Subject: Driverless forklifts for our slab plants

Hello,

We make ceramic tiles and slabs. Manned forklifts carry the racks between kiln, store and polishing line day and night, and we can't fill the night shifts. We want a laser-guided forklift that does this alone, 40 trucks a year. Cost matters, but a stopped line costs more: think of a mid-priced machine.

A laden rack weighs up to 3,000 kg, with its centre 600 mm from the fork heels. It is 900 mm wide and 1,200 mm deep. Its fork pockets are 160 mm wide, 100 mm high, open to the floor and 556 mm apart at their centres. Tall racks must not tip sideways. Now and then the truck takes a EUR pallet by its short end.

Racks go from the floor onto tables up to 1.6 m high, lifted in 20 seconds at most. The tables stand side by side on one solid plinth that begins 100 mm behind the rack's front. A rack may stand 80 mm to one side of its mark, and must be picked up without a second approach.

With the load low we need 1.3 m/s, also on 2% ramps. The truck may be 3,800 mm long, 1,550 mm wide up to 2 m of height and 2,600 mm above that, and 4,900 mm high. Its navigation must see over racks stacked to 3.9 m. Our floors take 6 t of empty truck. It must meet ISO 3691-4 and live with ceramic dust.

Our charging stations stay. Each has two level rails, one per pole, with upper faces 2,330 mm above the floor, 200 mm wide and centred 1,070 mm to either side of the lane. They give 48 V and 120 A. We want six hours between charges, and to change a battery without a crane.

Regards,
Plant engineering

The designer's answer:

**What a 3 t rack in front of a plinth demands**

The plinth decides the layout. Legs with wheels under or beside the rack would carry the load directly, but they would hit the plinth after 100 mm. So the load must hang behind the last axle, and the truck must balance it.

I put the load axle under the mast. The rack's centre then lies 870 mm behind the axle, a moment of 3,000 kg x 0.87 m = 2,610 kg m. The outriggers and their scanner shelves end just short of the fork heels' face, so nothing but forks and load arms passes the rack's front.

The battery, 939 kg at 965 mm ahead of the axle, returns 906 kg m. Steel does the rest: an 80 mm floor, three 80 mm walls under the battery, eight 60 mm plates on the deck and six 50 mm plates under it. I estimate that 1,180 kg stay on the front wheels under the rated load. A weighing must confirm this.

**One driven wheel, steered, at the nose**

Driving both load wheels would spare the steering gear. But motor, reducer, wheel and brake measure 514 mm along the axle, and an outrigger has 184 mm inside. One module on a slewing ring under the deck fits, with a sprung castor on each side.

Up a 2% ramp, with 2% rolling resistance, 8,500 kg need 8,500 x 9.81 x 0.04 = 3.3 kN. The 6.5 kW motor and its 30:1 reducer give 700 N m at a tyre of 171.5 mm radius: 4.1 kN. At 500°/s the truck runs 1.5 m/s.

Steering is hardest on an empty, standing truck. The tyre then carries about 28 kN, and scrubbing takes about 0.6 x 28,000 x 0.14 / 4 = 590 N m. The 750 W gearmotor and the 5:1 ring give 540 N m continuously and 1,100 at peak, so turning at standstill is a short-time load.

**Lifting to table height**

Rams that push the carriage directly need about 1,800 mm of stroke and stand some 3.8 m long when out. A 45 mm rod of that length buckles at 29 kN, against 18 kN of load. Two leaf chains over sheaves on an inner mast halve the stroke to 900 mm. The load on each ram doubles, but the extended length falls to 2.0 m and the buckling load rises to 102 kN.

Load and carriage ask 2 x 3,585 x 9.81 = 70 kN of the rams, and the inner mast a little more. Two 60 mm bores at 140 bar give 79 kN. At 17 l/min they rise 50 mm/s, and the forks 100.

Each chain carries 17.6 kN and breaks at 98. A sheave's 35 kN acts 25 mm out on its 40 mm pin and bends it at 140 MPa, so the pin is of 42CrMo4. It is pressed into the crosshead and locked by a screw, not welded.

**Finding the rack and keeping it upright**

Driving back and in again would correct an offset, but the brief rules out a second approach. The fork carrier therefore slides 100 mm to each side on two 80 mm shafts. They bend at about 100 MPa under some 32 kN from each bush. The bushes are of fabric laminate, which beds in to the bent shaft, and run greased between wipers. The 60/30 cylinder pulls 29 kN at 140 bar, enough for a friction of 0.22.

The forks hook onto ISO 2328 class 3 bars with notches for 356 to 656 mm between centres. The carrier leans back 1°, about what I expect the laden mast to bend.

Two arms above the forks leave 1,000 mm between them for the 900 mm rack. Each is a 120 x 60 x 6 tube that yields at about 12.9 kN m sideways, or 20 kN at mid-length. A 3 t rack slides at about 15 kN.

**Seeing over the store and reaching the rails**

The navigation scanner stands on an A-frame of 120 x 50 x 4 tube, and the narrow top of its head begins at 4,382 mm. The control cabinet hangs between the legs. Fixed side arms end in acetal heads with three sprung 60 A brushes per pole. The brushes hang at 2,322 mm and can rise 20, so the rail meets them 8 mm into their stroke.

**Stopping without tipping**

The drive wheel and both load wheels have spring brakes. The load wheels' 2 x 650 N m give 8.5 kN, a tenth of the laden weight. The drive's 40 N m x 30 adds up to 7 kN if its tyre grips. Together that is at most 0.19 g.

With forks high, I estimate that the nose lifts at 0.14 g. Above 300 mm of lift a switch therefore holds the speed to 0.3 m/s, and the load wheels' brakes follow the drive's 0.8 s later.

**Plate, bar and formed sheet for 40 trucks a year**

A cast chassis would need patterns that 40 trucks a year hardly repay. Chassis, mast and carriage are of S355 plate, laser or flame cut, and sawn channel, MIG welded. That asks for flat pieces and weld access. Seats for bearings and gears are bored or milled only where they set a fit.

Hood and cowls are vacuum-formed ABS, 4 mm thick, with drafted walls: a raised tool is enough, where injection moulding needs a closed steel mould. Motors, reducers, cylinders, slewing ring, tyres, forks, scanners and controllers are bought.

**Lines that must move**

Drive cables drop through the middle of the slewing ring, which turns only 90° each way. Two hoses and a sensor cable run over three pulleys beside the left chain sheave. Hoses and mast cables pass under the battery.

Each front door has a fan behind a filter mat. Most of the filtered air leaves over the battery through slots in the rear wall.

**Building and servicing it**

The welded chassis takes the ballast under its deck and the load wheels first, then the drive module from below. Power plate and hydraulics go in from the front. The outer mast is bolted and pinned, then inner mast and carriage are lowered in. Tower, cabinet, battery and covers follow.

The battery rolls out through the left battery door on six rollers once its plug is pulled and a gate is lifted. The drive wheel comes off sideways after the brake and its cheek, with the module in place.

**Check against the brief**

- Payload, 3,000 kg at 600 mm: not shown yet. Rams and balance suffice by calculation, but load tyres and mast tracks have under 1% in hand (see the end); stability to be tested.
- Lift, 1.6 m in 20 s: met; the fork tops reach nearly 1,870 mm at the heels, and 1.6 m takes 16 s.
- Pockets and EUR pallet: met; lowered, the tips' tops stand 90 mm high, only 10 below the pockets' roofs, and a 125 mm fork has 17.5 mm on each side in a 160 mm pocket. For the pallet, the forks are moved by hand to the innermost notches. There they reach from 231 to 481 mm across, within the pallet's openings from 145 to 600.
- Offset of 80 mm: the shift reaches 100; finding the pockets with the photocells in the fork tips is to be tested.
- Racks kept upright: the arms are strong enough by calculation; to be tested. Each needs 580 - 450 = 130 mm free beside the rack. Whether racks on neighbouring tables leave that is open; the plant must be asked for their spacing.
- Speed: met, 1.5 m/s with the load low, where 1.3 is asked.
- Ramps: the motor suffices, but the lightly loaded drive tyre needs a grip of about 0.35; to be tested on a dusty floor.
- Length: met, 3,393 mm of 3,800.
- Width: met, 1,260 + 2 x 92 = 1,444 mm of 1,550 over the scanner shelves at the rear corners, 1,374 swept by the load arms at full side shift, and 2,320 of 2,600 at the charging arms.
- Height and view: met, 4,420 mm of 4,900, with the top of the scanner's head above 4,380 and the racks' at 3,900.
- Empty mass: met on paper. The pieces add up to nearly 5,500 kg of the 6,000 allowed; to be weighed.
- Charging: met, as the brushes carry 180 A a pole and the stations give 120. Only the brushes hang below the rail's upper face: a loose cord down to 2,205 mm, 2,330 - 2,205 = 125 below it, would run into the rail.
- Six hours: to be tested. 48 V x 620 Ah x 0.8 = 23.8 kWh allows a mean draw of 4 kW.
- Battery change without a crane: met, given a roller stand 388 mm high beside the truck.
- Dust: filtered; to be tested.
- ISO 3691-4: to be tested. The nose swings out when the truck pivots, and in bends too. Contact edges alone would allow only creeping speed. They give 12 mm at most: if the brakes take 0.15 s to fall, that allows 80 mm/s, and the nose's 2.8 m in a quarter turn would last 35 s. So the outriggers' scanners stand at the rear corners, turned 45° outward, and look along the flanks as well as behind the wheels. They see 5 m, and the swing lies within 2.1. Their fields are set to cover it, and the truck pivots only while they are free. A strip 35 mm wide beside each contact edge stays unseen and hides half of the standard's 70 mm test leg. This is open: the scanners must be shown to resolve the other half, or the pivot must keep to the edges' 80 mm/s. How fast the truck may pivot is to be tested.
- Cost: not costed.
- Few stops of the line: not shown; the lives of bearings, tyres and brakes in day-and-night work must be worked out.

Two margins are thin. With the load shifted, a load tyre carries about 39 kN of its rated 39.2. The mast's tracks are estimated at 745 MPa of contact pressure where 750 is allowed. Neither is settled: before release, the tyres' sum must be redone with weighed wheel loads, and the tracks' with the weighed carriage and load. If they fail, the truck needs load tyres of a higher rating, or wider mast rollers in wider channels.

design.py (build123d, millimetres) builds the pieces and their assembly, and ends with product, the parts list, where each made piece names the folder of its shop programs. Part 1 of 6:

FILE: design.py
"""Laser-guided forklift for ceramic slab plants. x runs across the doors, y from the doors to the forks, z up."""
import functools
import math

from build123d import *


CUT = Mode.SUBTRACT
SIDES = (-1, 1)


def sin(a):
    return math.sin(math.radians(a))


def cos(a):
    return math.cos(math.radians(a))


def tan(a):
    return math.tan(math.radians(a))


def polar(r, a, at=(0, 0)):
    return at[0] + r * cos(a), at[1] + r * sin(a)


def ring(r, count, first=0, at=(0, 0)):
    return [polar(r, first + 360 * k / count, at) for k in range(count)]


def corners(w, h, at=(0, 0)):
    return [(at[0] + i * w / 2, at[1] + j * h / 2) for i in SIDES for j in SIDES]


def pair(w, at=(0, 0)):
    return [(at[0] + i * w / 2, at[1]) for i in SIDES]


def both(*spots):
    """The spots and their mirror images, left first."""
    return [(s * x, y) for s in SIDES for x, y in spots]


# ---- Body and chassis
HALF, CORNER, BODY_REAR, BODY_TOP = 630, 110, 1010, 1700
BASE_Z, BAND_TOP, SILL_Z, RAIL_TOP, LINTEL_Z = 35, 437, 385, 1280, 1238
NOSE_T, SKIRT_T, SIDE_T, FRAME_T, BULKHEAD_T, REAR_T, DOOR_T, GAP = 12, 12, 20, 15, 20, 12, 3, 3
INNER = HALF - SKIRT_T
DECK_T, FLOOR_T, FLOOR_Y = 25, 80, (720, 1540)
DECK_Z, FLOOR_TOP = BAND_TOP - DECK_T, BASE_Z + FLOOR_T
BAY_Y = (632, BODY_REAR - REAR_T)  # battery bay
BULKHEAD_Y, TOP_HALF, TOP_Z = BAY_Y[0] - BULKHEAD_T, 365, BODY_TOP - FRAME_T
LEG_TOP, LEG_INNER, LEG_COVER_T = 330, 414, 10
REAR_TOOLING = both((120, 280), (540, 160), (540, 280))  # in the rear bulkhead, under the covers of well and outriggers
LEG_END = [(1830, LEG_TOP), (1915, 300), (1950, BASE_Z)]
FRONT_SEAM, SIDE_SEAM = 425, 626
NOSE_END = FRONT_SEAM + 2
FRONT_HINGE_Z, SIDE_HINGE_Z = (475, 1160), (425, 1160)
BUMPER_Z, BUMPER_T, BUMPER_NOSE, BUMPER_R, BUMPER_ARC = (42, 97), 20, -135, 1700, 22.5
BUMPER_MID, BUMPER_CENTRE = sum(BUMPER_Z) / 2, (0, BUMPER_NOSE + BUMPER_R)
RAIL_T, RAIL_Z, RAIL_ARC = 6, (BUMPER_Z[1] - 53, BUMPER_Z[1] - 8), BUMPER_ARC - 1
SIDE_BUMPER_Y, SIDE_BUMPER_SCREWS, CARRIER_BASE = (18, LEG_END[2][0]), [(y, BUMPER_MID) for y in (200, 620, 1040, 1460, 1880)], 3
FRONT_BUMPER_SCREWS = (-20, -10, 0, 10, 20)  # degrees along the bow
RECESS_X, RECESS_W, RECESS_TOP, TRAY_DEPTH, BEZEL_W = 214, 225, 326, 160, 20
BEZEL_SCREWS = corners(RECESS_W - BEZEL_W, 170, (RECESS_X, 205))
# The front and the rear scanner hang upside down, with their beams 125 and 60 above the floor, under the 200 test piece of ISO 3691-4.
SCANNER_Y, SCANNER_W, SCANNER_BACK, SCANNER_CLAMP, SCANNER_SCREWS = 12, 106, 70, [(60, 170), (60, 220)], corners(70, 50, (RECESS_X, 195))
BRACKET_T, BRACKET_R, BRACKET_TIP, BRACKET_Z = 4, 8, 42, (150, 240)
REAR_SCANNER_Y, REAR_SCANNER_SCREWS, SCANNER_ARM_T = 1705, pair(130, (0, 138)), 6
# Each outrigger's cover comes down behind its tyre as a toe guard, and carries a scanner at the truck's corner, turned 45 degrees outward. Its beam, 150 high, looks along the flank, sweeps the wheel's track and passes over the lowered blades.
TOE_Y, TOE_LEAD_Z, TOE_HOLE, TOE_SHELF_Z, TOE_SHELF_T, TOE_SHELF_R = 1951, 215, 24, 80, 10, 43
TOE_SCANNERS, TOE_SCANNER_SCREWS = both((679, 2005)), corners(48, 48)
EYES, NOSE_BUTTONS, HATCHES, SIDE_HATCHES = both((500, 295)), [(-415, 277), (-310, 277)], both((437, 178)), [(350, 168), (1470, 168)]
POST_HOLES = [(538, 420), (538, 900)]
POST_SCREWS = [*[(y, z + s * 62) for y, z in POST_HOLES for s in SIDES], (538, 332), (470, 332)]
HATCH_SCREWS, GRILLE_SCREWS, GRILLES = (125, 82), (118, 122), [(518, 180), (1292, 180)]
HOSE_HOLES, LEAD_HOLES, EDGE_LEAD, EDGE_LEAD_ANGLE = both((320, 572)), both((370, 110)), (-427, 135), -15
STEER_HOLE, HOSE_HOLE, LEAD_HOLE, CHARGE_HOLE, SCANNER_LEAD, BRAKE_LEAD = 130, 70, 40, 30, (RECESS_X, NOSE_T + TRAY_DEPTH / 2), (1480, 202)
BALLAST_AT, BALLAST_T, BALLAST_BOLTS, CASTOR_SCREWS = both((480, 400)), 50, [(0, -175), (0, 175)], corners(120, 140)
# Counterweight: three walls under the battery and eight plates on the deck keep 1,180 kg on the front wheels under the rated load
CROSS_WALLS, WEIGHTS, WEIGHT_T, WEIGHT_X, WEIGHT_Y, WEIGHT_BOLTS = 3, 4, 60, (-605, -240), (30, 490), [(-290, 230), (-550, 420), (-150, 90), (520, 130)]
CASTOR_TOP, CASTOR_D, CASTOR_TRAIL = DECK_Z - 3 * BALLAST_T, 180, 30

# ---- Battery bay: the tray rolls in from the left on two roller beds, between guides, up to the right gate
BATTERY, BATTERY_Y, BATTERY_Z, BATTERY_FLOOR = (1223, 355, 784), sum(BAY_Y) / 2, SILL_Z + 3, 330  # DIN 43531 C tray
BED_X, BED_L, BED_W, BED_T, BED_ROLLERS, BED_ROLLER_D, BED_SCREWS = 355, 470, 344, 5, (-200, 0, 200), 50, corners(200, 260)
BED_AXLE = BATTERY_Z - BED_ROLLER_D / 2 - BATTERY_FLOOR
GUIDE_T, GUIDE_H, GUIDE_Z, GUIDE_HALF, GUIDE_LEAD = 3, 40, 470, 605, 60
GATE_T, GATE_X, GATE_TOP, GATE_LIFT, GATE_TABS, GATE_TAB_W = 5, BATTERY[0] / 2 + 1, 460, 75, pair(200, (BATTERY_Y, 0)), 60
# The socket hangs over the cells just inside the left door. The plug lies flat, pulls out toward the door and rides out on the battery, 12 under the lintel.
SOCKET_X, SOCKET_SIZE, SOCKET_SHELF_T, PLUG_IN, PLUG_H, PLUG_POLES, BATTERY_POLES = -350, (85, 130, 50), 8, 40, 75, 24, [(-435, s * 124.5) for s in SIDES]
BATTERY_LEADS = [(-200, 1275), (-150, 1275)]  # grommets in the front bulkhead

# ---- Drive module, about the steering axis
STEER_AT, WHEEL_D, WHEEL_W, RIM_D = (0, 370), 343, 140, 270
AXLE_Z, BASE_PLATE_Z, BASE_PLATE_T = WHEEL_D / 2, 348, 15
MODULE, RING_TEETH, PINION_TEETH, BACKLASH, PINION_ANGLE = 4, 90, 18, 0.2, 132
PINION_R = MODULE * (RING_TEETH + PINION_TEETH) / 2
PINION_AT, PINION_Z, PINION_W, PINION_BORE = polar(PINION_R, PINION_ANGLE), 370, 36, 25
SLEW_OUTER, SLEW_INNER = ring(155, 12, 15), [polar(100, a + b) for a in (90, 270) for b in (-42, -25, 25, 42)]
CHEEK_X, CHEEK_T, CHEEK_R, CHEEK_BORE, CHEEK_SCREWS, CHEEK_DOWELS = 80, 30, 105, 89.99, (-85, -30, 30, 85), (-57.5, 57.5)
# The brake's cheek is screwed from below, through two ears, and its dowels draw out downward: it and the wheel come off sideways with the module in place.
BRAKE_CHEEK_HALF, EAR_END, EAR_H, EAR_SCREWS, EAR_DOWELS = 76, 146, 32, (-115, -93, 93, 115), (-133, 133)
DOWEL_TIGHT, DOWEL_SLIP, DOWEL_IN, RACE_BORE, SPIGOT_D, SPIGOT_H, GEARMOTOR_SEAT = 9.98, 10.03, 17, 150, 149.95, 3, 60.03
REDUCER_SCREWS = [polar(88, a + b) for a in (0, 90, 180, 270) for b in (-15, 15)]
MOTOR_SCREWS, RIM_SCREWS, GEARMOTOR_SCREWS = corners(116, 116), ring(107, 8, 22.5), ring(52, 4)
STOP_POSTS = [polar(PINION_R, PINION_ANGLE + s * 116, STEER_AT) for s in SIDES]
STEER_SWITCHES = [polar(272, PINION_ANGLE + s * 90, STEER_AT) for s in SIDES]
PINION_HUB, PINION_BOSS = PINION_W - 8, 8
# Keys to DIN 6885: shaft, width, height, depth in the shaft, length, middle along the shaft
STEERING_KEY, MOTOR_KEY, BRAKE_KEY = (PINION_BORE, 8, 7, 4, 32, (PINION_HUB - PINION_BOSS) / 2), (19, 6, 6, 3.5, 25, -42), (24, 8, 7, 4, 25, 22)
HUB_RATIO, RACE_SEAT, GUARD_T, GUARD_SCREWS = 30, BASE_PLATE_Z + 45, 2, corners(76, 84)

# ---- Load wheels
LOAD_Y, LOAD_D, LOAD_W, LOAD_HUB_D, HUB_RECESS, AXLE_PLATE_T, AXLE_RING_T = 1780, 305, 160, 245, 14, 10, 16
LOAD_X, LOAD_SPAN = (INNER + LEG_INNER + SIDE_T) / 2, INNER - LEG_INNER - SIDE_T
AXLE_SHOULDER, END_FLOAT = LOAD_SPAN / 2 - AXLE_PLATE_T, 0.2  # the plates stop on the axle's shoulders; rings, inner races and spacer float between them
AXLE_SCREWS, LOAD_SEAT = pair(192, (LOAD_Y, 168)), AXLE_SHOULDER - END_FLOAT / 2 - AXLE_RING_T - 27
# A ring-shaped brake lies in each hub: its magnet is screwed to the inner axle plate, its discs' carrier to the hub.
WHEEL_BRAKE_D, WHEEL_BRAKE_L, MAGNET_L, MAGNET_SCREWS, ROTOR_SCREWS, BRAKE_OUTLET = (136, 206), 60, 44, [polar(86, a) for a in (60, 120, 240, 300)], ring(86, 6), (70, 50)
HUB_POCKET, POCKET_Z = (WHEEL_BRAKE_D[0] - 2, WHEEL_BRAKE_D[1] + 2), LOAD_SPAN / 2 - AXLE_PLATE_T - WHEEL_BRAKE_L

# ---- Mast
MAST_Y, CHANNEL_D, CHANNEL_W, CHANNEL_T = 1782, 164, 60, 20
MAST_FRONT, MAST_REAR, OUTER_X, INNER_X = MAST_Y - CHANNEL_D / 2, MAST_Y + CHANNEL_D / 2, 412, 347
OUTER_Z, INNER_Z = (50, 1640), (85, 1930)
# At the rated load a roller of the inner mast bears 28 kN, 34 with the load shifted: 680 and 745 MPa on its track, which bears 750.
MAST_ROLLERS, CARRIAGE_ROLLERS, ROLLER_D, ROLLER_W, RACE_R, STUB_D = (130, 720), (230, 900), 123.6, 38, 41, 50
STUB_COLLAR, STUB_JOURNAL, THRUST_PROUD, MAST_SHIM, PAD_GAP = 5.8, 29, 1, 2, 8  # shims and thrust rollers are set to the welded frames
MAST_BOLTS = [(1600, 120), (1600, 270), (1887, 262)]
# Two fitted pins a side carry the mast's moment, 20 kN m a side in a stop, and its weight: 90 kN on a pin at most, 200 MPa on its seat. They are reamed in line once the mast stands plumb.
MAST_PINS, MAST_PIN_D, MAST_PIN_FIT = [(1595, 195), (1890, 112)], 25, 0.04  # H7/s6
FOOT_T, MAST_TIE_Z, MAST_BEAM_Y, MAST_CHEEK_T, CHEEK_LOW, HEEL_END = 25, 1200, (1560, 1680), 18, 70, 1915
FOOT_TOP, MAST_PIN_L = LEG_TOP + FOOT_T, MAST_CHEEK_T + MAST_SHIM + SIDE_T
BEAM_RELIEF_X, BEAM_RELIEF_Y, INNER_TIE_Z = 295, 1666, (200, 380)  # foot and tie are cut back, 15 clear of the passing magnets
PORT_H, PORT_FACE, PORT_SINK = 46, 33, 4
RAM_AT, RAM_BORE, RAM_D, ROD_D = both((350, 1635)), 60, 75, 45
STROKE, RAISED, OVERRUN, RAM_BASE_H, PISTON_H, RAM_HEAD = 900, 40, 10, 80, 70, (1060, 1123)
PISTON_Z = FOOT_TOP + RAM_BASE_H + RAISED
STOP_Z, STOP_H, STOP_T = CARRIAGE_ROLLERS[1] + STROKE - RAISED + OVERRUN + ROLLER_D / 2, 80, 25  # the carriage's stops
STOP_SCREWS = pair(56, (MAST_Y, 1870))
CROSSHEAD_HALF, CROSSHEAD_D, CROSSHEAD_Z = 418, 100, (1520, 1610)
SHEAVE_Y, SHEAVE_Z, CHAIN_X, CHAIN_R, CHAIN_D, ANCHOR_H = 1660, 1550, 442, 62, 18, 88  # leaf chain BL644
SHEAVE_BEARING, SHEAVE_COLLAR = (40, 68, 38), 6
SHEAVE_PIN_D, SHEAVE_SHANK, SHEAVE_LOCK = SHEAVE_BEARING[0], 55, 40  # the pin's shank carries it, pressed into a reamed seat; a cross screw locks it
PULLEY_X, PULLEY_W, HOSE_D = (487, 529, 571), 41, 12
CAP_END, PULLEY_END = PULLEY_X[0] - CROSSHEAD_HALF - PULLEY_W / 2 - 0.5, PULLEY_X[-1] - CROSSHEAD_HALF + PULLEY_W / 2 + 0.5
HEIGHT_ENCODER_AT, MAST_SWITCHES, MAGNET_Z = (0, 1615), both((150, 1650)), (288, 258)
HEIGHT_SWITCH_AT = (220, 1642)  # under the foot: it sees the inner tie for the first 300 of the forks' lift
HOSE_PLATE_T, HOSE_BRACKET_Z, HOSE_LUG_TIP, UNION, HOSE_END_L, HOSE_END_ON = 8, 485, 464, (-28, 28), 38, 11

# ---- Carriage, side shift and forks
ROLLER_PLATE_X, ROLLER_PLATE_T, ROLLER_PLATE_REAR, YOKE_Z, YOKE_T, CARRIAGE_TIE_Z, CARRIAGE_TIE_T = 257, 25, 1950, 490, 80, 510, 40
# At the rated load each bush bears 32 kN, 10 MPa, and the shafts slope 0.002 in them at most. The bushes are of fabric laminate, which beds in to that, and run greased between wipers.
SHAFT_Y, SHAFT_Z, SHAFT_D, BUSH_D, SHIFT, SHIFT_LUG_T, SHIFT_Z = 1888, (235, 620), 80, 90, 100, 60, 430
WIPER_W, CAP_SCREW, SHAFT_CAP_T, HOSE_WAY = 7, (0, 62), 6, (1894, 350)
SHIFT_BORE, SHIFT_ROD_D, SHIFT_ROOM, SHIFT_BARREL_L, SHIFT_PORTS, SHIFT_PORT_R = 60, 30, (28, 260), 280, (45, 243), 44
ROD_LUG_X, ROD_SCREW_SINK = SHIFT_BARREL_L - ROLLER_PLATE_X + SHIFT + 3, (26, 14)
SHIFT_LUG_X, SHIFT_LUG_R, SHIFT_LUG_NECK = ROLLER_PLATE_X - SHIFT - SHIFT_LUG_T - 5, 62, 74
BACK_LEAN = 1  # the fork carrier leans back about its upper shaft by as much as the laden mast bends
SHIFT_ENCODER_AT, SHIFT_ENCODER_SCREWS, SHIFT_WIRE = (-190, 1815), pair(84), (1832, 470)
CARRIER_Y, CARRIER_T, CARRIER_Z, CARRIER_HALF, BEAM_Z = 1960, 40, (172, 680), 560, 470
# Carriage bars and fork hooks to ISO 2328 class 3 A: 508 over the lips, lips 21.5 thick with a flank of 20 degrees, notches 19 wide, lower lip 76 above the blade's underside
BAR_HALF, BAR_H, LIP_T, LIP_H, LIP_FLANK, NOTCH_W, NOTCHES, HOOK_T, HOOK_PLAY = 400, 127, 21.5, 16, 20, 19, (178, 228, 278, 328), 35, 0.5
FORK_X, FORK_W, FORK_T, FORK_L = NOTCHES[2], 125, 50, 1200
HEEL_Y, FORK_TOP, LATCH_Y = CARRIER_Y + CARRIER_T + FORK_T, CARRIER_Z[0] - 76 + FORK_T, CARRIER_Y + CARRIER_T - 11
# Each arm's tube is welded all round to the carrier's wing. With its plate it yields at 14 kN m sideways, 23 kN at mid-arm; the rated load slides on the floor at about 15.
ARM_T, ARM_END, ARM_TUBE, ARM_WALL = 15, 3250, (60, 120), 6
ARM_TUBE_L = ARM_END - CARRIER_Y - CARRIER_T
ARM_Z, ARM_MID = CARRIER_Z[1] - ARM_TUBE[1] / 2, ARM_END - ARM_TUBE_L / 2
ARM_ROOT_SCREWS = [(CARRIER_Y + CARRIER_T / 2, BEAM_Z + 21 + 28 * k) for k in range(7)]
ARM_SCREWS = [(100 * k, 28 if k % 2 else -28) for k in range(-5, 6)]
LOAD_SENSOR_AT, CARRIER_WINDOW, NUT_STRIP_T = (0, 335), (0, 455), 10
FORK_TIP_T, FORK_BORE, TIP_SENSOR_L, TIP_SENSOR_SINK, SPLITTER_AT = 14, 6, 36, 2, (-80, 345)

# ---- Tower and cabinet
TOWER_X, TOWER_FRONT, LEG_W, LEG_D, TUBE_T, LEAN = 330, 812, 50, 120, 4, 11
TOWER_Y, TOWER_FOOT_T, KNEE_Z, CAP_Z, CAP_T, POST_W, POST_TOP = TOWER_FRONT + LEG_D / 2, 15, 2500, 3700, 8, 100, 4180
TOWER_BOLTS = corners(40, 166, (315, TOWER_Y))
CROSSBAR_Z, UPRIGHT_Y, POST_Y, CHARGE_HOLES, TRUNK_HOLE = 2470, TOWER_FRONT + LEG_W / 2, TOWER_FRONT + POST_W / 2, both((250, TOWER_Y)), (-150, 900)
POST_WINDOW, POST_WINDOWS, CROSSBAR_WINDOW, CROSSBAR_WINDOW_DROP = (46, 26), (3738, 4152), (46, 14), 9
LEVELLING, NAV_SCREWS, NAV_Z = corners(128, 128), corners(70, 70), POST_TOP + 30
SIDE_ARM_Z, SIDE_ARM_H, SIDE_ARM_END, HEAD_TIP, HEAD_T, HEAD_SCREWS = 2420, 100, 645, 1160, 25, (565, 615)
HEAD_Y, HEAD_Z, HEAD_H = TOWER_FRONT + LEG_W - TUBE_T - HEAD_T / 2, SIDE_ARM_Z - 48, 38
# Three sprung brushes under each head ride up the ramp of the charger's rail; they are screwed into one copper bar, which takes the cable's lug.
BRUSHES, BRUSH_OUT, BRUSH_STROKE, BAR_X, BAR_T, BAR_SCREWS, LUG_X, STRAP_X = (1010, 1068, 1126), 50, 20, (952, 1146), 8, (1039, 1097), 970, 857
BAR_TOP, LUG_AXIS, LEG_LEAD, CROSSBAR_SCREWS = HEAD_Z + HEAD_H + BAR_T, 8.5, 95, (-230, -118, -31, 58)
TOWER_GAP, CABINET_SHIM = 2 * TOWER_X - LEG_W, 2  # the shims are chosen to the welded tower
CABINET_W, CABINET_H, CABINET_Z, CABINET_Y, CABINET_DOOR_Y, CABINET_T = TOWER_GAP - 2 * CABINET_SHIM, 632, 2109, (733, 950), 720, 2
CABINET_SCREWS = corners(60, 440, (TOWER_Y, CABINET_Z))
VENTS, VENT_SCREWS, CABINET_LOCKS, CABINET_LAMP = [(152, 194), (-103, -203)], corners(128, 128), [(253, 255), (253, -255)], (13, 7)
HORN_Z, HORN_LEAD_Z, JUNCTION_AT, AERIAL_AT = 2285, 2175, (150, 810), (-52, 830)
TOWER_LEADS, BODY_LEADS = [*CHARGE_HOLES, (0, UPRIGHT_Y)], [*CHARGE_HOLES, JUNCTION_AT, AERIAL_AT]

# ---- Hood and cowls
WALL, DRAFT, EDGE_R, SHOULDER_R, SLOPE, RIM_GAP = 4, 2.6, 16, 90, 42, 1
HOOD_HALF, HOOD_FRONT, HOOD_CORNER, CHEEK_Z, CONSOLE_HALF, CONSOLE_FOOT, CONSOLE_SLOPE = 640, -15, 125, 1340, 510, (0, 105, 1315), 51
COWL_SLOPE_Z, SEAM_Y, SEAM_LEAN, COWL_SCREWS = 1587, 408, 26, [(410, 665), (410, 800), (480, 730)]
HOOD_HINGES, HOOD_AXIS, HOOD_OPEN = (-230, 230), (615, BODY_TOP + 7), 55
STRUT_X, STRUT_FOOT, STRUT_HEAD = 470, (75, 1245), (345, 1560)
SWITCH_PLATE_AT, DISPLAY_AT, LAMP_AT, CRADLE_AT = (-305, 110), (290, 117), (30, 112), (443, 48)
SWITCHES = [(-95, 26), (-35, 26), (-95, -28), (5, -28), (62, -28), (119, -28)]
STATUS_LEDS, SWITCH_PLATE_SCREWS, LEGEND_AT, LEGEND_SCREWS = pair(20, (-45, -28)), corners(280, 105), (-369, 327), pair(105, (0, 10))
DISPLAY_SCREWS, LAMP_SCREWS, HANDLE_SCREWS, CRADLE_SCREWS = corners(170, 125), pair(110), pair(132), pair(60)
FAN_HOODS, FAN_HOOD_SCREWS, FAN_SCREWS = both((299, 1075)), corners(260, 130), corners(105, 105)
# Each fan draws through its hood's open underside (120 cm2) and a mat of 330 cm2 behind the door. The bay stands under filtered air, which leaves over the battery; the side vents bleed off a tenth.
INTAKE_MAT, INTAKE_DEPTH, INTAKE_WALL, INTAKE_SCREWS, SIDE_VENT = (236, 150, 20), 45, 3, corners(262, 60), (60, 80)
FILTER_Y, FILTER_Z, FILTER_DEPTH, FILTER_SCREWS = (42, 352), (580, 864), 16.5, corners(205, 250, (231, 722))
FRONT_LOCK, SIDE_LOCK, EARTH_STUD, LOCK_GRIP = (53, 517), (820, 1216), (500, 474), FRAME_T + 0.5
HINGE_SCREWS, HINGE_OFFSET, PIN_H, DOOR_OPEN, BUFFERS = [(17, -19), (17, 19)], 7, 30.3, 170, both((130, 25))

# ---- Electrics and hydraulics. Each unit: places on its plate, width, height, depth, studs, plugs, fins.
POWER_PLATE_T, POWER_PLATE, POWER_PLATE_SCREWS = 10, (-570, 290, 580, 1240), corners(820, 620, (-140, 910))
POWER_UNITS = {"Motor controller": ([(-440, 1070), (-240, 1070)], 170, 220, 80, 5, 6, 0), "Steering controller": ([(-60, 1100)], 120, 160, 55, 5, 5, 0),
               "Contactor": ([(-500, 770), (-410, 770)], 70, 100, 75, 2, 2, 0), "Fuse holder": ([(-250, 760)], 180, 70, 45, 5, 0, 0), "Fuse block": ([(-210, 880)], 160, 70, 45, 4, 0, 0),
               "Minus bar": ([(-430, 895)], 210, 36, 30, 6, 0, 0), "Converter": ([(-40, 790)], 110, 160, 60, 2, 1, 9), "Precharge unit": ([(-455, 652)], 130, 64, 40, 2, 4, 0),
               "Distributor": ([(205, 1130)], 140, 60, 40, 0, 9, 0), "Field module": ([(170, 900), (170, 660), (-100, 635)], 220, 60, 30, 0, 11, 0),
               "Safety relay": ([(35, 1150)], 55, 110, 50, 0, 3, 0), "Output module": ([(98, 1150)], 55, 110, 40, 0, 3, 0),
               "Standby battery": ([(-40, 945)], 160, 80, 50, 0, 2, 0), "Release relay": ([(170, 1015)], 220, 60, 40, 0, 9, 0)}
CABINET_UNITS = {"Vehicle computer": ([(-70, 160)], 240, 150, 70, 0, 5, 16), "Safety controller": ([(-90, -80)], 180, 100, 110, 0, 11, 0),
                 "Network switch": ([(100, -80)], 80, 120, 90, 0, 4, 0), "Radio": ([(140, 160)], 90, 110, 35, 0, 3, 0), "Cabinet distributor": ([(130, -220)], 140, 60, 40, 0, 7, 0)}
CABINET_PLATE_T, CABINET_PLATE_SCREWS, BOARD_AT, BOARD_SIZE, BOARD_SCREWS, BOARD_LIFT = 8, corners(500, 540), (170, 780), (170, 100), corners(160, 90), 10
BOARD_SOCKETS = [(-63, 42), (10, 42), *[(17 * k - 55, -38) for k in range(8)]]  # supply, inputs, three brakes, three valves, two contactors
PACK_AT, PACK_SCREWS, PAD_T, RELIEF_BAR = (450, 390), corners(270, 200), 20, 160
BLOCK_SCREWS, PUMP_SCREWS = corners(176, 140, (0, 35)), corners(118, 118, (0, 35))
SOLENOIDS, OIL_PORTS, PRESSURE_SENSOR, HAND_VALVE = [(y, 365) for y in (-22, 16, 54, 92)], [(x, 335) for x in (-66, -22, 22, 66)], (10, 360), (60, 365)

SEAT_GRIP = 0.015  # interference on the radius of a bearing seat, N7
TYRE_GRIP = 0.045  # a press-on tyre's band is 0.25 tight on the radius and is drawn less tight
TOOLING_D = 6.6  # holes that hold a plate on the mill
# Cut edges that a hand meets are broken before coating. Flat plates are chamfered in their programs and small pieces tumbled; where the chamfer is drawn, it is dressed by hand.
EDGE_BREAK = 0.3
PITCH = {3: 0.5, 4: 0.7, 5: 0.8, 6: 1, 8: 1.25, 10: 1.5, 12: 1.75, 16: 2, 20: 2.5}


# ---- Faces that things are placed on; z points out of the face.
def level(z):
    return Location((0, 0, z))


def across(y):
    """Looks to the front; its sketch is x, z."""
    return Location(Plane.XZ.offset(-y))


def along(x):
    """Looks to the right; its sketch is y, z."""
    return Location(Plane.YZ.offset(x))


def facing(origin, way, x_dir=None):
    return Location(Plane(origin, x_dir=x_dir or ((0, 1, 0) if abs(way[0]) > 0.5 else (1, 0, 0)), z_dir=way))


def flank(side, x, spots, inward=False):
    """Seats at y, z on a face x from the middle."""
    return [facing((side * x, y, z), (-side if inward else side, 0, 0)) for y, z in spots]


def on(seat, spots, lift=0):
    return [seat * Pos(u, v, lift) for u, v in spots]


def behind(seat, spots, depth):
    """Seats on the back of a wall of that depth."""
    return [at * Rot(180, 0, 0) for at in on(seat, spots, -depth)]


def twins(x, t):
    """Places of a left and a right plate, t thick, whose inner faces are x from the middle."""
    return [along(-x - t), along(x)]


MODULE_AT = Pos(*STEER_AT)
HUB = MODULE_AT * Pos(0, 0, AXLE_Z) * along(0)
PINION = MODULE_AT * Pos(*PINION_AT)
PINION_TURN = Rot(0, 0, (PINION_ANGLE + 180 + 180 / PINION_TEETH) % (360 / PINION_TEETH))
LOAD_HUBS = [Pos(s * LOAD_X, LOAD_Y, LOAD_D / 2) * along(0) * Rot(0, 90 + 90 * s, 0) for s in SIDES]  # z points to the middle of the truck
WHEEL_BRAKES = [hub * level(POCKET_Z) for hub in LOAD_HUBS]
BEDS = on(level(BATTERY_FLOOR), both((BED_X, BATTERY_Y)))
BED_AXLES = [bed * across(0) * Pos(x, BED_AXLE) for bed in BEDS for x in BED_ROLLERS]
LEANT = Pos(0, SHAFT_Y, SHAFT_Z[1]) * Rot(BACK_LEAN, 0, 0) * Pos(0, -SHAFT_Y, -SHAFT_Z[1])
CARRIER_FACE = LEANT * across(CARRIER_Y + CARRIER_T)
*SHAFT_AT, SHIFT_AT = [tuple((LEANT * Pos(0, SHAFT_Y, z)).position)[1:] for z in (*SHAFT_Z, SHIFT_Z)]
SHEAVES = [flank(s, CROSSHEAD_HALF, [(SHEAVE_Y, SHEAVE_Z)])[0] for s in SIDES]
STUBS = [at for x, heights in ((INNER_X, MAST_ROLLERS), (ROLLER_PLATE_X + ROLLER_PLATE_T, CARRIAGE_ROLLERS)) for s in SIDES for at in flank(s, x, [(MAST_Y, z) for z in heights])]
ANCHORS = [Pos(s * CHAIN_X, SHEAVE_Y + way * CHAIN_R, z) for way, z in ((-1, MAST_TIE_Z + FOOT_T), (1, YOKE_Z + YOKE_T)) for s in SIDES]
NOSE = across(0)
TRAY_BACK = across(NOSE_T + TRAY_DEPTH - 3)
POWER_FACE = across(BULKHEAD_Y - POWER_PLATE_T)
CABINET_BACK = across(CABINET_Y[1]) * Pos(0, CABINET_Z)
CABINET_FACE = CABINET_BACK * Pos(0, 0, CABINET_T + CABINET_PLATE_T)
CABINET_FRONT = across(CABINET_DOOR_Y) * Pos(0, CABINET_Z)
CONSOLE = facing(CONSOLE_FOOT, (0, -sin(CONSOLE_SLOPE), cos(CONSOLE_SLOPE)))
LEDGE = facing(CONSOLE_FOOT, (0, -sin(5), cos(5)))
HOOD_CHEEK = facing((0, HOOD_FRONT, CHEEK_Z), (0, -sin(SLOPE), cos(SLOPE)))
COWL_SLOPE = facing((0, BODY_REAR, COWL_SLOPE_Z), (0, sin(SLOPE), cos(SLOPE)))
HANDLE, HOOD_LOCK = LEDGE * Pos(0, -62), LEDGE * Pos(-200, -40) * Rot(0, 0, -90)
SEAM = Plane((0, SEAM_Y, RAIL_TOP), x_dir=(1, 0, 0), z_dir=(0, cos(SEAM_LEAN), -sin(SEAM_LEAN)))


def cowl_side(side, y, z):
    return facing((side * (HALF - (z - RAIL_TOP) * tan(DRAFT)), y, z), (side * cos(DRAFT), 0, sin(DRAFT)))


HOOD_STOPS = on(HOOD_CHEEK, both((568, 205)))
COWL_STOPS = {s: [cowl_side(s, 745, 1436), COWL_SLOPE * Pos(s * 545, -105)] for s in SIDES}
COWL_LAMPS = {s: cowl_side(s, 965, 1360) * Rot(0, 0, 90) for s in SIDES}
SWITCH_FACE = CONSOLE * Pos(*SWITCH_PLATE_AT, 2)
CONSOLE_SWITCHES, CONSOLE_LEDS = on(SWITCH_FACE, SWITCHES), on(SWITCH_FACE, STATUS_LEDS)
# A hinge's seat lies over the seam, with x toward the leaf that moves.
HINGES = {**{f"{name} {kind}": [facing((s * HALF, y, z), (s, 0, 0), (0, way, 0)) for z in heights]
             for kind, y, way, heights in (("door", FRONT_SEAM, -1, FRONT_HINGE_Z), ("battery door", SIDE_SEAM, 1, SIDE_HINGE_Z)) for name, s in (("left", -1), ("right", 1))},
          "hood": [facing((x, HOOD_AXIS[0], BODY_TOP), (0, 0, 1), (0, -1, 0)) for x in HOOD_HINGES]}
FIXED_LEAF = [(-u, v) for u, v in HINGE_SCREWS]
# A lock's seat has x along its tongue.
LOCKS = [NOSE * Pos(*FRONT_LOCK) * Rot(0, 0, -90), *on(CABINET_FRONT, CABINET_LOCKS), HOOD_LOCK]
LOCK_ON = {"door lock": "right door", "upper lock": "cabinet door", "lower lock": "cabinet door", "hood lock": "hood"}
LATCHES = [facing((s * HALF, *SIDE_LOCK), (s, 0, 0), (0, 0, 1)) for s in SIDES]
STRUT_L = math.dist(STRUT_FOOT, STRUT_HEAD)
STRUTS = [facing((s * STRUT_X, *STRUT_FOOT), (0, STRUT_HEAD[0] - STRUT_FOOT[0], STRUT_HEAD[1] - STRUT_FOOT[1])) for s in SIDES]  # rod down
STRUT_OPEN = Vector(0, *HOOD_AXIS) + (Vector(0, *STRUT_HEAD) - Vector(0, *HOOD_AXIS)).rotate(Axis.X, -HOOD_OPEN)
STRUT_STROKE = (STRUT_OPEN - Vector(0, *STRUT_FOOT)).length - STRUT_L
STRUT_ON_CONSOLE = Plane(CONSOLE).to_local_coords(Vector(0, *STRUT_HEAD))
STRUT_BRACKETS = [CONSOLE * Pos(s * (STRUT_X + 6), STRUT_ON_CONSOLE.Y, -WALL) * Rot(0, 0, 90 - 90 * s) for s in SIDES]
STRUT_PINS = [at for s in SIDES for at in flank(s, STRUT_X + 6, [STRUT_FOOT, STRUT_HEAD], inward=True)]
NIPPLE_SEAT = facing((-SHIFT_LUG_R, 0, SHIFT_LUG_T / 2), (-1, 0, 0))
FORK_TIP = facing((HEEL_Y + FORK_L, FORK_TOP - FORK_TIP_T / 2, 0), (FORK_L, (FORK_T - FORK_TIP_T) / 2, 0), (0, 0, 1))  # along the blade's neutral axis
FORKS = [LEANT * along(s * FORK_X) for s in SIDES]
SPLITTER = CARRIER_FACE * Pos(*SPLITTER_AT, CARRIER_T)
TOE_SHELVES = [Pos(*at, TOE_SHELF_Z) * Rot(0, 0, -45 * s) for s, at in zip(SIDES, TOE_SCANNERS)]


def unit_screws(w, h):
    return corners(w - 20, h + 16)


# ---- Features
def outline(*points):
    """A polygon; a third number rounds that corner."""
    with BuildSketch() as sketch:
        Polygon(*[p[:2] for p in points], align=None)
        for p in points:
            if len(p) > 2:
                fillet(sketch.vertices().sort_by_distance((*p[:2], 0))[0], p[2])
    face = sketch.faces()[0]
    return face if face.normal_at().Z > 0 else -face


def mirrored(*half):
    """The outline whose right half is given."""
    return outline(*half, *[(-p[0], *p[1:]) for p in half[::-1]])


def rectangle(x0, x1, y0, y1, r=0):
    return outline(*[(x, y, r)[:3 if r else 2] for x, y in ((x0, y0), (x1, y0), (x1, y1), (x0, y1))])


def flats(across_flats, count=6, first=0):
    return outline(*ring(across_flats / 2 / cos(180 / count), count, first))


def sector(r_in, r_out, a0, a1, at=(0, 0)):
    with BuildSketch() as sketch:
        with BuildLine():
            for r in (r_in, r_out):
                ThreePointArc(*[polar(r, a, at) for a in (a0, (a0 + a1) / 2, a1)])
            for a in (a0, a1):
                Line(polar(r_in, a, at), polar(r_out, a, at))
        make_face()
    return sketch.faces()[0]


def strip(points, t, r):
    """The section of a bent sheet: its outside follows the points, turning left, with inside radius r."""
    p = [Vector(*q) for q in points]
    left = [(b - a).normalized().rotate(Axis.Z, 90) for a, b in zip(p, p[1:])]
    inside = [q + (a + b) * (t / (1 + a.dot(b))) for q, a, b in zip(p, [left[0], *left], [*left, left[-1]])]
    run = lambda line, radius: [(q.X, q.Y, radius)[:3 if 0 < k < len(p) - 1 else 2] for k, q in enumerate(line)]
    return outline(*run(p, r + t), *run(inside, r)[::-1])


def prism(face, z0, z1, seat=Location(), mode=Mode.ADD):
    extrude(face.moved(seat * Pos(0, 0, z0)), z1 - z0, dir=Plane(seat).z_dir, mode=mode)


def block(w, h, z0, z1, spots=((0, 0),), r=0, seat=Location(), mode=Mode.ADD):
    face = rectangle(-w / 2, w / 2, -h / 2, h / 2, r)
    extrude([face.moved(at) for at in on(seat, spots, z0)], z1 - z0, dir=Plane(seat).z_dir, mode=mode)


def rod(d, z0, z1, spots=((0, 0),), seat=Location(), mode=Mode.ADD):
    with Locations(*on(seat, spots, (z0 + z1) / 2)):
        Cylinder(d / 2, z1 - z0, mode=mode)


def holes(d, spots):
    """Through a plate."""
    rod(d, -1, FLOOR_T + 1, spots, mode=CUT)


def windows(w, h, r, spots):
    block(w, h, -1, FLOOR_T + 1, spots, r, mode=CUT)


def drilled(d, depth, seats, spots=((0, 0),)):
    """Into the faces that the seats lie on."""
    with Locations(*[at for seat in seats for at in on(seat, spots, (0.5 - depth) / 2)]):
        Cylinder(d / 2, depth + 0.5, mode=CUT)


def turned(*profile, seat=Location(), mode=Mode.ADD):
    """Revolves (radius, z) about z."""
    revolve(outline(*profile).moved(seat * Location(Plane.XZ)), Axis(seat.position, Plane(seat).z_dir), mode=mode)


def sleeve(bore, d, z0, z1, lead=1):
    """A ring or, without a bore, a pin, with chamfered ends."""
    r, b = d / 2, bore / 2
    inside = [(b + lead, z1), (b, z1 - lead), (b, z0 + lead), (b + lead, z0)] if bore else [(0, z1), (0, z0)]
    turned((r - lead, z0), (r, z0 + lead), (r, z1 - lead), (r - lead, z1), *inside)


def tube(w, h, z0, z1, t=TUBE_T):
    block(w, h, z0, z1, r=2 * t)
    block(w - 2 * t, h - 2 * t, z0, z1, r=t, mode=CUT)


def pan(w, h, depth, t, left=None):
    """A tray with four flanges toward +z and relieved corners."""
    for a, b, first, seat in ((w, h, left or depth, across(0)), (h, w, depth, along(0))):
        prism(strip([(-a / 2, first), (-a / 2, 0), (a / 2, 0), (a / 2, depth)], t, t), 2.5 * t - b / 2, b / 2 - 2.5 * t, seat)


def lead_in(part, d, size=1):
    """Chamfers the upper mouth of each bore of that diameter."""
    chamfer(part.edges().filter_by(GeomType.CIRCLE).filter_by(lambda e: abs(2 * e.radius - d) < 0.01).group_by(Axis.Z)[-1], size)


def break_edges(piece, size=EDGE_BREAK):
    """Chamfers the cut edges on both faces of a flat or bent plate, but for its screw holes."""
    if not size:
        return
    meeting = {}
    for face in piece.faces():
        for edge in face.edges():
            meeting.setdefault(edge, []).append(face)
    smooth = [faces for edge, faces in meeting.items() if len(faces) == 2 and faces[0].normal_at(edge @ 0.5).dot(faces[1].normal_at(edge @ 0.5)) > 0.999]
    skin = set(piece.faces().sort_by(SortBy.AREA)[-2:])
    while more := {face for faces in smooth if skin & set(faces) for face in faces} - skin:
        skin |= more
    chamfer([edge for edge, faces in meeting.items() if len(skin & set(faces)) == 1 and not (edge.is_closed and edge.radius < 14)], size)


def break_ends(piece):
    """Chamfers both ends of a tube or block that stands along z."""
    chamfer(piece.faces().filter_by(Axis.Z).edges(), EDGE_BREAK)


def gear(teeth):
    """Involute teeth, one centred on +x."""
    pitch = MODULE * teeth / 2
    base, root, tip = pitch * cos(20), pitch - 1.25 * MODULE, pitch + MODULE
    involute = lambda r: math.degrees(math.sqrt(max((r / base) ** 2 - 1, 0)) - math.acos(min(base / r, 1)))
    half = lambda r: 90 / teeth - math.degrees(BACKLASH / 2 / pitch) + involute(pitch) - involute(r)
    start, blend = max(base, root), math.degrees(0.42 * MODULE / root) * (base > root)
    radii = [start + (tip - start) * f for f in (0, 0.12, 0.35, 0.65, 1)]
    with BuildSketch() as sketch:
        with BuildLine():
            for a in (360 * k / teeth for k in range(teeth)):
                for s in SIDES:
                    Spline(*[polar(r, a + s * half(r)) for r in radii])
                    if start > root:
                        ThreePointArc(polar(start, a + s * half(start)), polar((start + 2 * root) / 3, a + s * (half(start) + 0.22 * blend)), polar(root, a + s * (half(start) + blend)))
                Line(polar(tip, a - half(tip)), polar(tip, a + half(tip)))
                Line(polar(root, a + half(start) + blend), polar(root, a + 360 / teeth - half(start) - blend))
        make_face()
    return sketch.faces()[0]


# ---- Chassis
def hatch_opening(seats, t):
    for seat in seats:
        block(90, 55, -t, 0, r=8, seat=seat, mode=CUT)
    drilled(5, t, seats, corners(*HATCH_SCREWS))


def make_nose(edge=EDGE_BREAK):
    with BuildPart() as nose:
        prism(strip([(-HALF, NOSE_END), (-HALF, 0), (HALF, 0), (HALF, NOSE_END)], NOSE_T, CORNER - NOSE_T), BASE_Z, BAND_TOP)
        prism(recess(BEZEL_W), -NOSE_T, 0, NOSE, CUT)
        hatch_opening([*on(NOSE, HATCHES), *(flank(s, HALF, SIDE_HATCHES)[0] for s in SIDES)], NOSE_T)
        break_edges(nose, edge)
        drilled(5, NOSE_T, [NOSE], BEZEL_SCREWS)
        drilled(5, NOSE_T, on(NOSE, [LEGEND_AT]), LEGEND_SCREWS)
        drilled(16, NOSE_T, on(NOSE, EYES))
        drilled(22.5, NOSE_T, on(NOSE, NOSE_BUTTONS))
        drilled(6, NOSE_T, [flank(s, HALF, SIDE_BUMPER_SCREWS)[0] for s in SIDES])
        drilled(10, NOSE_T, [*on(NOSE, [(EDGE_LEAD[0], BUMPER_MID)]), *(flank(s, HALF, [(EDGE_LEAD[1], BUMPER_MID)])[0] for s in SIDES)])
    return nose.part


def recess(inset, low=BUMPER_Z[1]):
    return rectangle(RECESS_X - RECESS_W / 2 + inset, RECESS_X + RECESS_W / 2 - inset, low, RECESS_TOP - inset, 3)


def make_recess_bezel():
    with BuildPart() as bezel:
        prism(recess(0, BUMPER_Z[1] + 1), 0, 2)
        prism(recess(BEZEL_W, 0), 0, 2, mode=CUT)
        holes(5.5, BEZEL_SCREWS)
    return bezel.part


def leg_end():
    return [(*LEG_END[0], 35), (*LEG_END[1], 35), LEG_END[2]][::-1]


def make_side_plate():
    with BuildPart() as plate:
        prism(outline((NOSE_END, BASE_Z), *leg_end(), (BODY_REAR, LEG_TOP), (BODY_REAR, SILL_Z), (NOSE_END, SILL_Z)), 0, SKIRT_T)
        windows(90, 100, 10, GRILLES)
        hatch_opening(on(level(SKIRT_T), SIDE_HATCHES[1:]), SKIRT_T)
        holes(4, [p for at in GRILLES for p in corners(*GRILLE_SCREWS, at)])
        holes(5, [(y, z) for y, z in POST_SCREWS if z < SILL_Z])
        holes(6, SIDE_BUMPER_SCREWS[1:])
        holes(11, AXLE_SCREWS)
    return plate.part


def make_floor():
    with BuildPart() as floor:
        prism(rectangle(-INNER, INNER, *FLOOR_Y), 0, FLOOR_T)
        holes(120, [(0, 1270)])  # drain
        break_edges(floor)
    return floor.part


def tray_screws():
    return corners(150, 70, SCANNER_LEAD)


def make_deck():
    with BuildPart() as deck:
        prism(mirrored((HALF - NOSE_T, NOSE_T, CORNER - NOSE_T), (HALF - NOSE_T, NOSE_END), (HALF - FRAME_T, NOSE_END), (HALF - FRAME_T, BAY_Y[0])), 0, DECK_T)
        holes(STEER_HOLE, [STEER_AT])
        holes(13.5, [(STEER_AT[0] + x, STEER_AT[1] + y) for x, y in SLEW_OUTER] + STOP_POSTS)
        holes(22, [(x + u, y + v) for x, y in BALLAST_AT for u, v in BALLAST_BOLTS])
        holes(12, STEER_SWITCHES)
        holes(16, WEIGHT_BOLTS)
        holes(8, [(PACK_AT[0] + u, PACK_AT[1] + v) for u, v in PACK_SCREWS])
        holes(6.6, tray_screws())
        holes(HOSE_HOLE, HOSE_HOLES)
        holes(LEAD_HOLE, [SCANNER_LEAD, *LEAD_HOLES])
    return deck.part


def make_front_bulkhead():
    with BuildPart() as wall:
        prism(mirrored((HALF - FRAME_T, BAND_TOP), (HALF - FRAME_T, RAIL_TOP), (560, 1400), (TOP_HALF, 1600), (TOP_HALF, TOP_Z)), 0, BULKHEAD_T)
        windows(260, 200, 30, both((180, 1420)))
        holes(CHARGE_HOLE, BATTERY_LEADS)
        holes(8, POWER_PLATE_SCREWS)
    return wall.part


def make_rear_bulkhead():
    with BuildPart() as wall:
        prism(mirrored((INNER, FLOOR_TOP), (INNER, SILL_Z), (HALF - DOOR_T, SILL_Z), (HALF - DOOR_T, LINTEL_Z), (HALF - FRAME_T, LINTEL_Z), (HALF - FRAME_T, RAIL_TOP), (TOP_HALF, RAIL_TOP), (TOP_HALF, TOP_Z)), 0, REAR_T)
        windows(140, 24, 10, both(*[(x, TOP_Z - 35 - 40 * k) for x in (85, 245) for k in range(9)]))  # 1,180 cm2 for the battery's gas, EN 62485-3
        windows(150, 130, 25, both((320, 215)))
        holes(TOOLING_D, REAR_TOOLING)
    return wall.part


def make_cross_wall():
    with BuildPart() as wall:
        prism(rectangle(-INNER, INNER, FLOOR_TOP, BATTERY_FLOOR - FRAME_T), 0, FLOOR_T)
        windows(150, 300, 25, [(x, FLOOR_TOP) for x, _ in HOSE_HOLES])  # ways for the hoses
    return wall.part


def make_battery_floor():
    with BuildPart() as floor:
        prism(rectangle(-INNER, INNER, BAY_Y[0] + 20, BAY_Y[1]), 0, FRAME_T)
        windows(180, 70, 15, [(0, 710)])  # drain and air inlet
        windows(2 * (INNER - GATE_X) + 1, GATE_TAB_W + 2, 1, both(*[(INNER, y) for y, _ in GATE_TABS]))
        holes(8, [(s * BED_X + u, BATTERY_Y + v) for s in SIDES for u, v in BED_SCREWS])
    return floor.part


def make_roller_bed():
    w, high = BED_W / 2, BED_AXLE + 16
    with BuildPart() as bed:
        prism(strip([(-w, high), (-w, 0), (w, 0), (w, high)], BED_T, BED_T), -BED_L / 2, BED_L / 2, along(0))
        rod(9, -w, w, [(x, BED_AXLE) for x in BED_ROLLERS], across(0), CUT)
        holes(9, BED_SCREWS)
    return bed.part

def make_roller_spindle():
    end = BED_W / 2 - BED_T
    with BuildPart() as spindle:
        half = [(7.5, end - 20), (10, end - 20), (10, end - 8), (7.5, end - 8), (7.5, end), (4, end), (4, end - 16), (0, end - 16)]
        turned(*half, *[(r, -z) for r, z in half[::-1]])
    return spindle.part


def make_battery_roller():
    end = BED_W / 2 - BED_T
    with BuildPart() as roller:
        half = [(BED_ROLLER_D / 2, end - 3, 2), (7.55, end - 3), (7.55, end - 7.9), (10.05, end - 7.9), (10.05, end - 20.1), (22, end - 20.1)]
        turned(*half, *[(r, -z, *rest) for r, z, *rest in half[::-1]])
    return roller.part


def make_battery_guide():
    """Its back lies on y = 0; both ends are sawn to a lead-in."""
    with BuildPart() as guide:
        prism(mirrored((GUIDE_HALF, 0), (GUIDE_HALF - GUIDE_T * tan(GUIDE_LEAD), GUIDE_T)), -GUIDE_H / 2, GUIDE_H / 2)
    return guide.part


def make_battery_gate():
    """Drops in behind the sill, with two tabs in the floor."""
    with BuildPart() as gate:
        prism(rectangle(BAY_Y[0] + 25, BAY_Y[1] - 25, BATTERY_FLOOR, GATE_TOP, 8), 0, GATE_T)
        block(GATE_TAB_W, 2 * FRAME_T - 2, 0, GATE_T, [(y, BATTERY_FLOOR) for y, _ in GATE_TABS], 5)
        windows(110, 30, 14, [(BATTERY_Y, GATE_TOP - 33)])  # handhold
    return gate.part


def make_outrigger_wall():
    with BuildPart() as wall:
        prism(outline((BODY_REAR, FLOOR_TOP), (FLOOR_Y[1], FLOOR_TOP), (FLOOR_Y[1], BASE_Z), *leg_end(), (BODY_REAR, LEG_TOP)), 0, SIDE_T)
        break_edges(wall)
        holes(20, MAST_BOLTS)
        holes(MAST_PIN_D, MAST_PINS)
        holes(11, AXLE_SCREWS)
        holes(CHARGE_HOLE, [BRAKE_LEAD])
    return wall.part


def make_outrigger_cover(edge=EDGE_BREAK):
    """Its end shuts the outrigger, down to the skirt's lower edge."""
    (y0, z0), (y1, z1) = LEG_END[:2]
    with BuildPart() as cover:
        prism(strip([(TOE_Y, BASE_Z), (TOE_Y, z0 + (z1 - z0) * (TOE_Y - y0) / (y1 - y0)), LEG_END[0], (BODY_REAR, LEG_TOP)], LEG_COVER_T, 25), 0, LOAD_SPAN)
        break_edges(cover, edge)
        drilled(TOE_HOLE, LEG_COVER_T, [facing((TOE_Y, TOE_LEAD_Z, LOAD_SPAN / 2), (1, 0, 0))])
    return cover.part


def make_toe_shelf():
    """The right-hand one; turned over, it is the left. It reaches from the outrigger's end round the scanner at the corner."""
    r, back = TOE_SHELF_R, TOE_Y - TOE_SCANNERS[0][1]
    with BuildPart() as shelf:
        prism(outline((-168, back), (r, back, 20), (r, r, r - 1), (-20, r, 15), (-168, -20, 10)), 0, TOE_SHELF_T)
        holes(5.5, ring(48 * sin(45), 4))  # the scanner's screws, turned with it
    return shelf.part


def make_toe_scanner():
    """Stands upright; its beam lies 60 above its foot."""
    with BuildPart() as scanner:
        prism(mirrored((40, -40, 6), (40, 40, 34)), 0, 48)
        turned((0, 48), (24, 48), (30, 85), (30, 95, 3), (0, 95), seat=Pos(0, 8))
        rod(14, 48, 62, [(0, -30)])
        rod(5, 0, 10, TOE_SCANNER_SCREWS, mode=CUT)
    return scanner.part


def make_well_wall():
    with BuildPart() as wall:
        prism(rectangle(-LEG_INNER, LEG_INNER, FLOOR_TOP, LEG_TOP - SIDE_T), 0, SIDE_T)
        holes(40, [(0, 190)])
    return wall.part


def make_scanner_arm():
    """Carries the rear scanner out between the mast's uprights"""
    with BuildPart() as arm:
        prism(strip([(92, FLOOR_Y[1]), (92, REAR_SCANNER_Y), (-92, REAR_SCANNER_Y), (-92, FLOOR_Y[1])], SCANNER_ARM_T, 10), FLOOR_TOP + 3, FLOOR_TOP + 39)
        drilled(6, SCANNER_ARM_T, behind(across(REAR_SCANNER_Y), REAR_SCANNER_SCREWS, 0))
    return arm.part


def make_well_cover():
    with BuildPart() as cover:
        prism(rectangle(-LEG_INNER, LEG_INNER, BODY_REAR, FLOOR_Y[1]), 0, SIDE_T)
        windows(140, 200, 25, both((320, 1370)))
        break_edges(cover)
    return cover.part


def make_side_frame():
    with BuildPart() as frame:
        prism(outline((NOSE_END, SILL_Z), (SIDE_SEAM - 2, SILL_Z), (SIDE_SEAM - 2, LINTEL_Z), (BODY_REAR, LINTEL_Z), (BODY_REAR, RAIL_TOP), (NOSE_END, RAIL_TOP)), 0, FRAME_T)
        holes(5, [(FRONT_SEAM - u, z + v) for z in FRONT_HINGE_Z for u, v in FIXED_LEAF])
        holes(5, [(SIDE_SEAM + u, z + v) for z in SIDE_HINGE_Z for u, v in FIXED_LEAF])
        holes(5, [(y, z) for y, z in POST_SCREWS if z > SILL_Z])
        holes(14, POST_HOLES)
    return frame.part


def make_top_rail():
    with BuildPart() as rail:
        prism(strip([(-HALF, NOSE_END), (-HALF, 0), (HALF, 0), (HALF, NOSE_END)], 45, CORNER - 45), 0, 10)
        break_edges(rail)
        holes(6, BUFFERS)
    return rail.part


def make_tower_gusset():
    with BuildPart() as gusset:
        prism(rectangle(*BAY_Y, RAIL_TOP, TOP_Z), 0, FRAME_T)
        windows(200, 160, 30, [(800, 1430)])
    return gusset.part


def make_top_plate():
    with BuildPart() as plate:
        prism(rectangle(-TOP_HALF, TOP_HALF, HOOD_AXIS[0] + 2, BODY_REAR), 0, FRAME_T)
        holes(13.5, both(*TOWER_BOLTS))
        holes(CHARGE_HOLE, [*CHARGE_HOLES, JUNCTION_AT])
        holes(LEAD_HOLE, [TRUNK_HOLE])
        holes(5, [(x + v, HOOD_AXIS[0] + u) for x in HOOD_HINGES for u, v in HINGE_SCREWS])
        holes(5.5, [*pair(190, JUNCTION_AT), *pair(44, AERIAL_AT)])
    return plate.part


def make_cowl_lug():
    with BuildPart() as lug:
        prism(outline((TOP_HALF, 640), (500, 660, 10), (500, 805, 10), (TOP_HALF, 825)), 0, 6)
        holes(6, COWL_SCREWS)
    return lug.part


def make_door_stop():
    with BuildPart() as stop:
        prism(outline((-70, BAND_TOP), (90, BAND_TOP), (90, 492, 8), (-70, 492, 8)), 0, FRAME_T - DOOR_T)
    return stop.part


def make_hood_keeper():
    """A hook on the top rail, for the tongue of the hood's lock."""
    spot = lambda out, depth: tuple((HOOD_LOCK * Pos(out, 0, -depth)).position)[1:]
    throat, back = spot(45, LOCK_GRIP), spot(58, WALL + 2)
    with BuildPart() as hook:
        prism(outline((back[0], RAIL_TOP), (throat[0], RAIL_TOP), throat, spot(22, LOCK_GRIP), spot(22, WALL + 2), back), -4, 4)
    return hook.part


def make_strut_lug():
    """Hangs under the top rail."""
    with BuildPart() as lug:
        (y, z), top = STRUT_FOOT, RAIL_TOP - 10
        prism(outline((12, top), (12, top - 14), (y - 10, z - 16, 10), (y + 16, z - 16, 12), (y + 16, top, 12)), 0, 10)
        holes(8, [STRUT_FOOT])
    return lug.part


def bumper_seats(r, angles=FRONT_BUMPER_SCREWS):
    return [facing((*polar(r, 270 + a, BUMPER_CENTRE), BUMPER_MID), (sin(a), -cos(a), 0), (cos(a), sin(a), 0)) for a in angles]


def make_bumper_shelf():
    with BuildPart() as shelf:
        rod(2 * (BUMPER_R - BUMPER_T), 0, 8, [BUMPER_CENTRE])
        prism(rectangle(-HALF, HALF, BUMPER_NOSE, 75), 0, 8, mode=Mode.INTERSECT)
        prism(rectangle(-HALF, HALF, 0, BODY_REAR, CORNER), 0, 8, mode=CUT)
        break_edges(shelf)
    return shelf.part


def make_bumper_rail():
    with BuildPart() as rail:
        prism(sector(BUMPER_R - BUMPER_T - RAIL_T, BUMPER_R - BUMPER_T, 270 - RAIL_ARC, 270 + RAIL_ARC, BUMPER_CENTRE), *RAIL_Z)
        drilled(6, RAIL_T + 0.5, bumper_seats(BUMPER_R - BUMPER_T))
        drilled(10, RAIL_T + 0.5, bumper_seats(BUMPER_R - BUMPER_T, [EDGE_LEAD_ANGLE]))
    return rail.part


def carrier_section():
    """The aluminium rail that a contact edge snaps over; x is out from the wall, y up from its middle."""
    half = [(0, 15), (6, 15), (6, 15.7), (6.8, 15.7), (8, 14.5), (8, 13), (CARRIER_BASE, 13)]
    return outline(*half, *[(u, -v) for u, v in half[::-1]])


def edge_section():
    # The sealed switching chamber lies in the rubber's outer half; it isn't drawn
    high = BUMPER_Z[1] - BUMPER_MID
    half = [(BUMPER_T, high, 4), (0, high), (0, 15), (6, 15), (6, 15.8), (8, 15.8)]
    return outline(*half, *[(u, -v, *rest) for u, v, *rest in half[::-1]])


def bowed(section):
    start = Pos(*BUMPER_CENTRE, BUMPER_MID) * Rot(0, 0, 270 - BUMPER_ARC) * Pos(BUMPER_R - BUMPER_T, 0) * across(0)
    revolve(section.moved(start), Axis((*BUMPER_CENTRE, 0), (0, 0, 1)), 2 * BUMPER_ARC)


def make_front_carrier():
    with BuildPart() as rail:
        bowed(carrier_section())
        drilled(6.6, CARRIER_BASE + 1, bumper_seats(BUMPER_R - BUMPER_T + CARRIER_BASE))
        drilled(10, CARRIER_BASE + 1, bumper_seats(BUMPER_R - BUMPER_T + CARRIER_BASE, [EDGE_LEAD_ANGLE]))
    return rail.part


def make_front_edge():
    with BuildPart() as edge:
        bowed(edge_section())
    return edge.part


def make_side_carrier():
    with BuildPart() as rail:
        prism(carrier_section(), *SIDE_BUMPER_Y, facing((0, 0, 0), (1, 0, 0), (0, 0, 1)))
        holes(6.6, [(y, 0) for y, _ in SIDE_BUMPER_SCREWS])
        holes(10, [(EDGE_LEAD[1], 0)])
    return rail.part


def make_side_edge():
    with BuildPart() as edge:
        prism(edge_section(), *SIDE_BUMPER_Y, facing((0, 0, 0), (1, 0, 0), (0, 0, 1)))
    return edge.part


def make_scanner_tray(edge=EDGE_BREAK):
    """Its back lies on XY; y runs up from the middle of the recess."""
    high = DECK_Z - BUMPER_Z[1] + 3
    with BuildPart() as tray:
        pan(RECESS_W + 6, high, TRAY_DEPTH, 3)
        break_edges(tray, edge)
        holes(6.6, [(x - RECESS_X, z - DECK_Z + high / 2) for x, z in SCANNER_SCREWS])
        roof = facing((0, high / 2, TRAY_DEPTH / 2), (0, 1, 0))
        drilled(6.6, 3, [roof], corners(150, 70))
        drilled(LEAD_HOLE + 4, 3, [roof])
    return tray.part


def scanner_clamps(out=0):
    return [Pos(RECESS_X, 0) * at for s in SIDES for at in flank(s, SCANNER_W / 2 + out, SCANNER_CLAMP)]


def make_scanner_bracket():
    w, back = SCANNER_W / 2 + BRACKET_T, TRAY_BACK.position.Y
    with BuildPart() as bracket:
        prism(strip([(RECESS_X + w, BRACKET_TIP), (RECESS_X + w, back), (RECESS_X - w, back), (RECESS_X - w, BRACKET_TIP)], BRACKET_T, BRACKET_R), *BRACKET_Z)
        drilled(5.5, BRACKET_T, scanner_clamps(BRACKET_T))
        drilled(6, BRACKET_T, behind(TRAY_BACK, SCANNER_SCREWS, 0))
    return bracket.part


def make_safety_scanner():
    """Its window is lowest, in the mouth of the recess."""
    axis = Pos(RECESS_X, SCANNER_Y)
    with BuildPart() as scanner:
        prism(rectangle(-SCANNER_W / 2, SCANNER_W / 2, -40, SCANNER_BACK, 18), 140, 245, axis)
        turned((0, 101), (38, 101, 2), (38, 109), (30, 140), (0, 140), seat=axis)
        rod(16, 245, 272, [(0, 45)], axis)
        drilled(5, 12, scanner_clamps())
    return scanner.part


def make_rear_scanner():
    up = facing((0, 0, 58), (0, 1, 0))
    with BuildPart() as scanner:
        block(150, 50, 0, 8, [(0, 125)], 4)
        block(106, 116, 76, 124, r=20, seat=up)
        turned((0, 42), (46, 42), (46, 48), (36, 76), (0, 76), seat=up)
        holes(6.6, REAR_SCANNER_SCREWS)
    return scanner.part
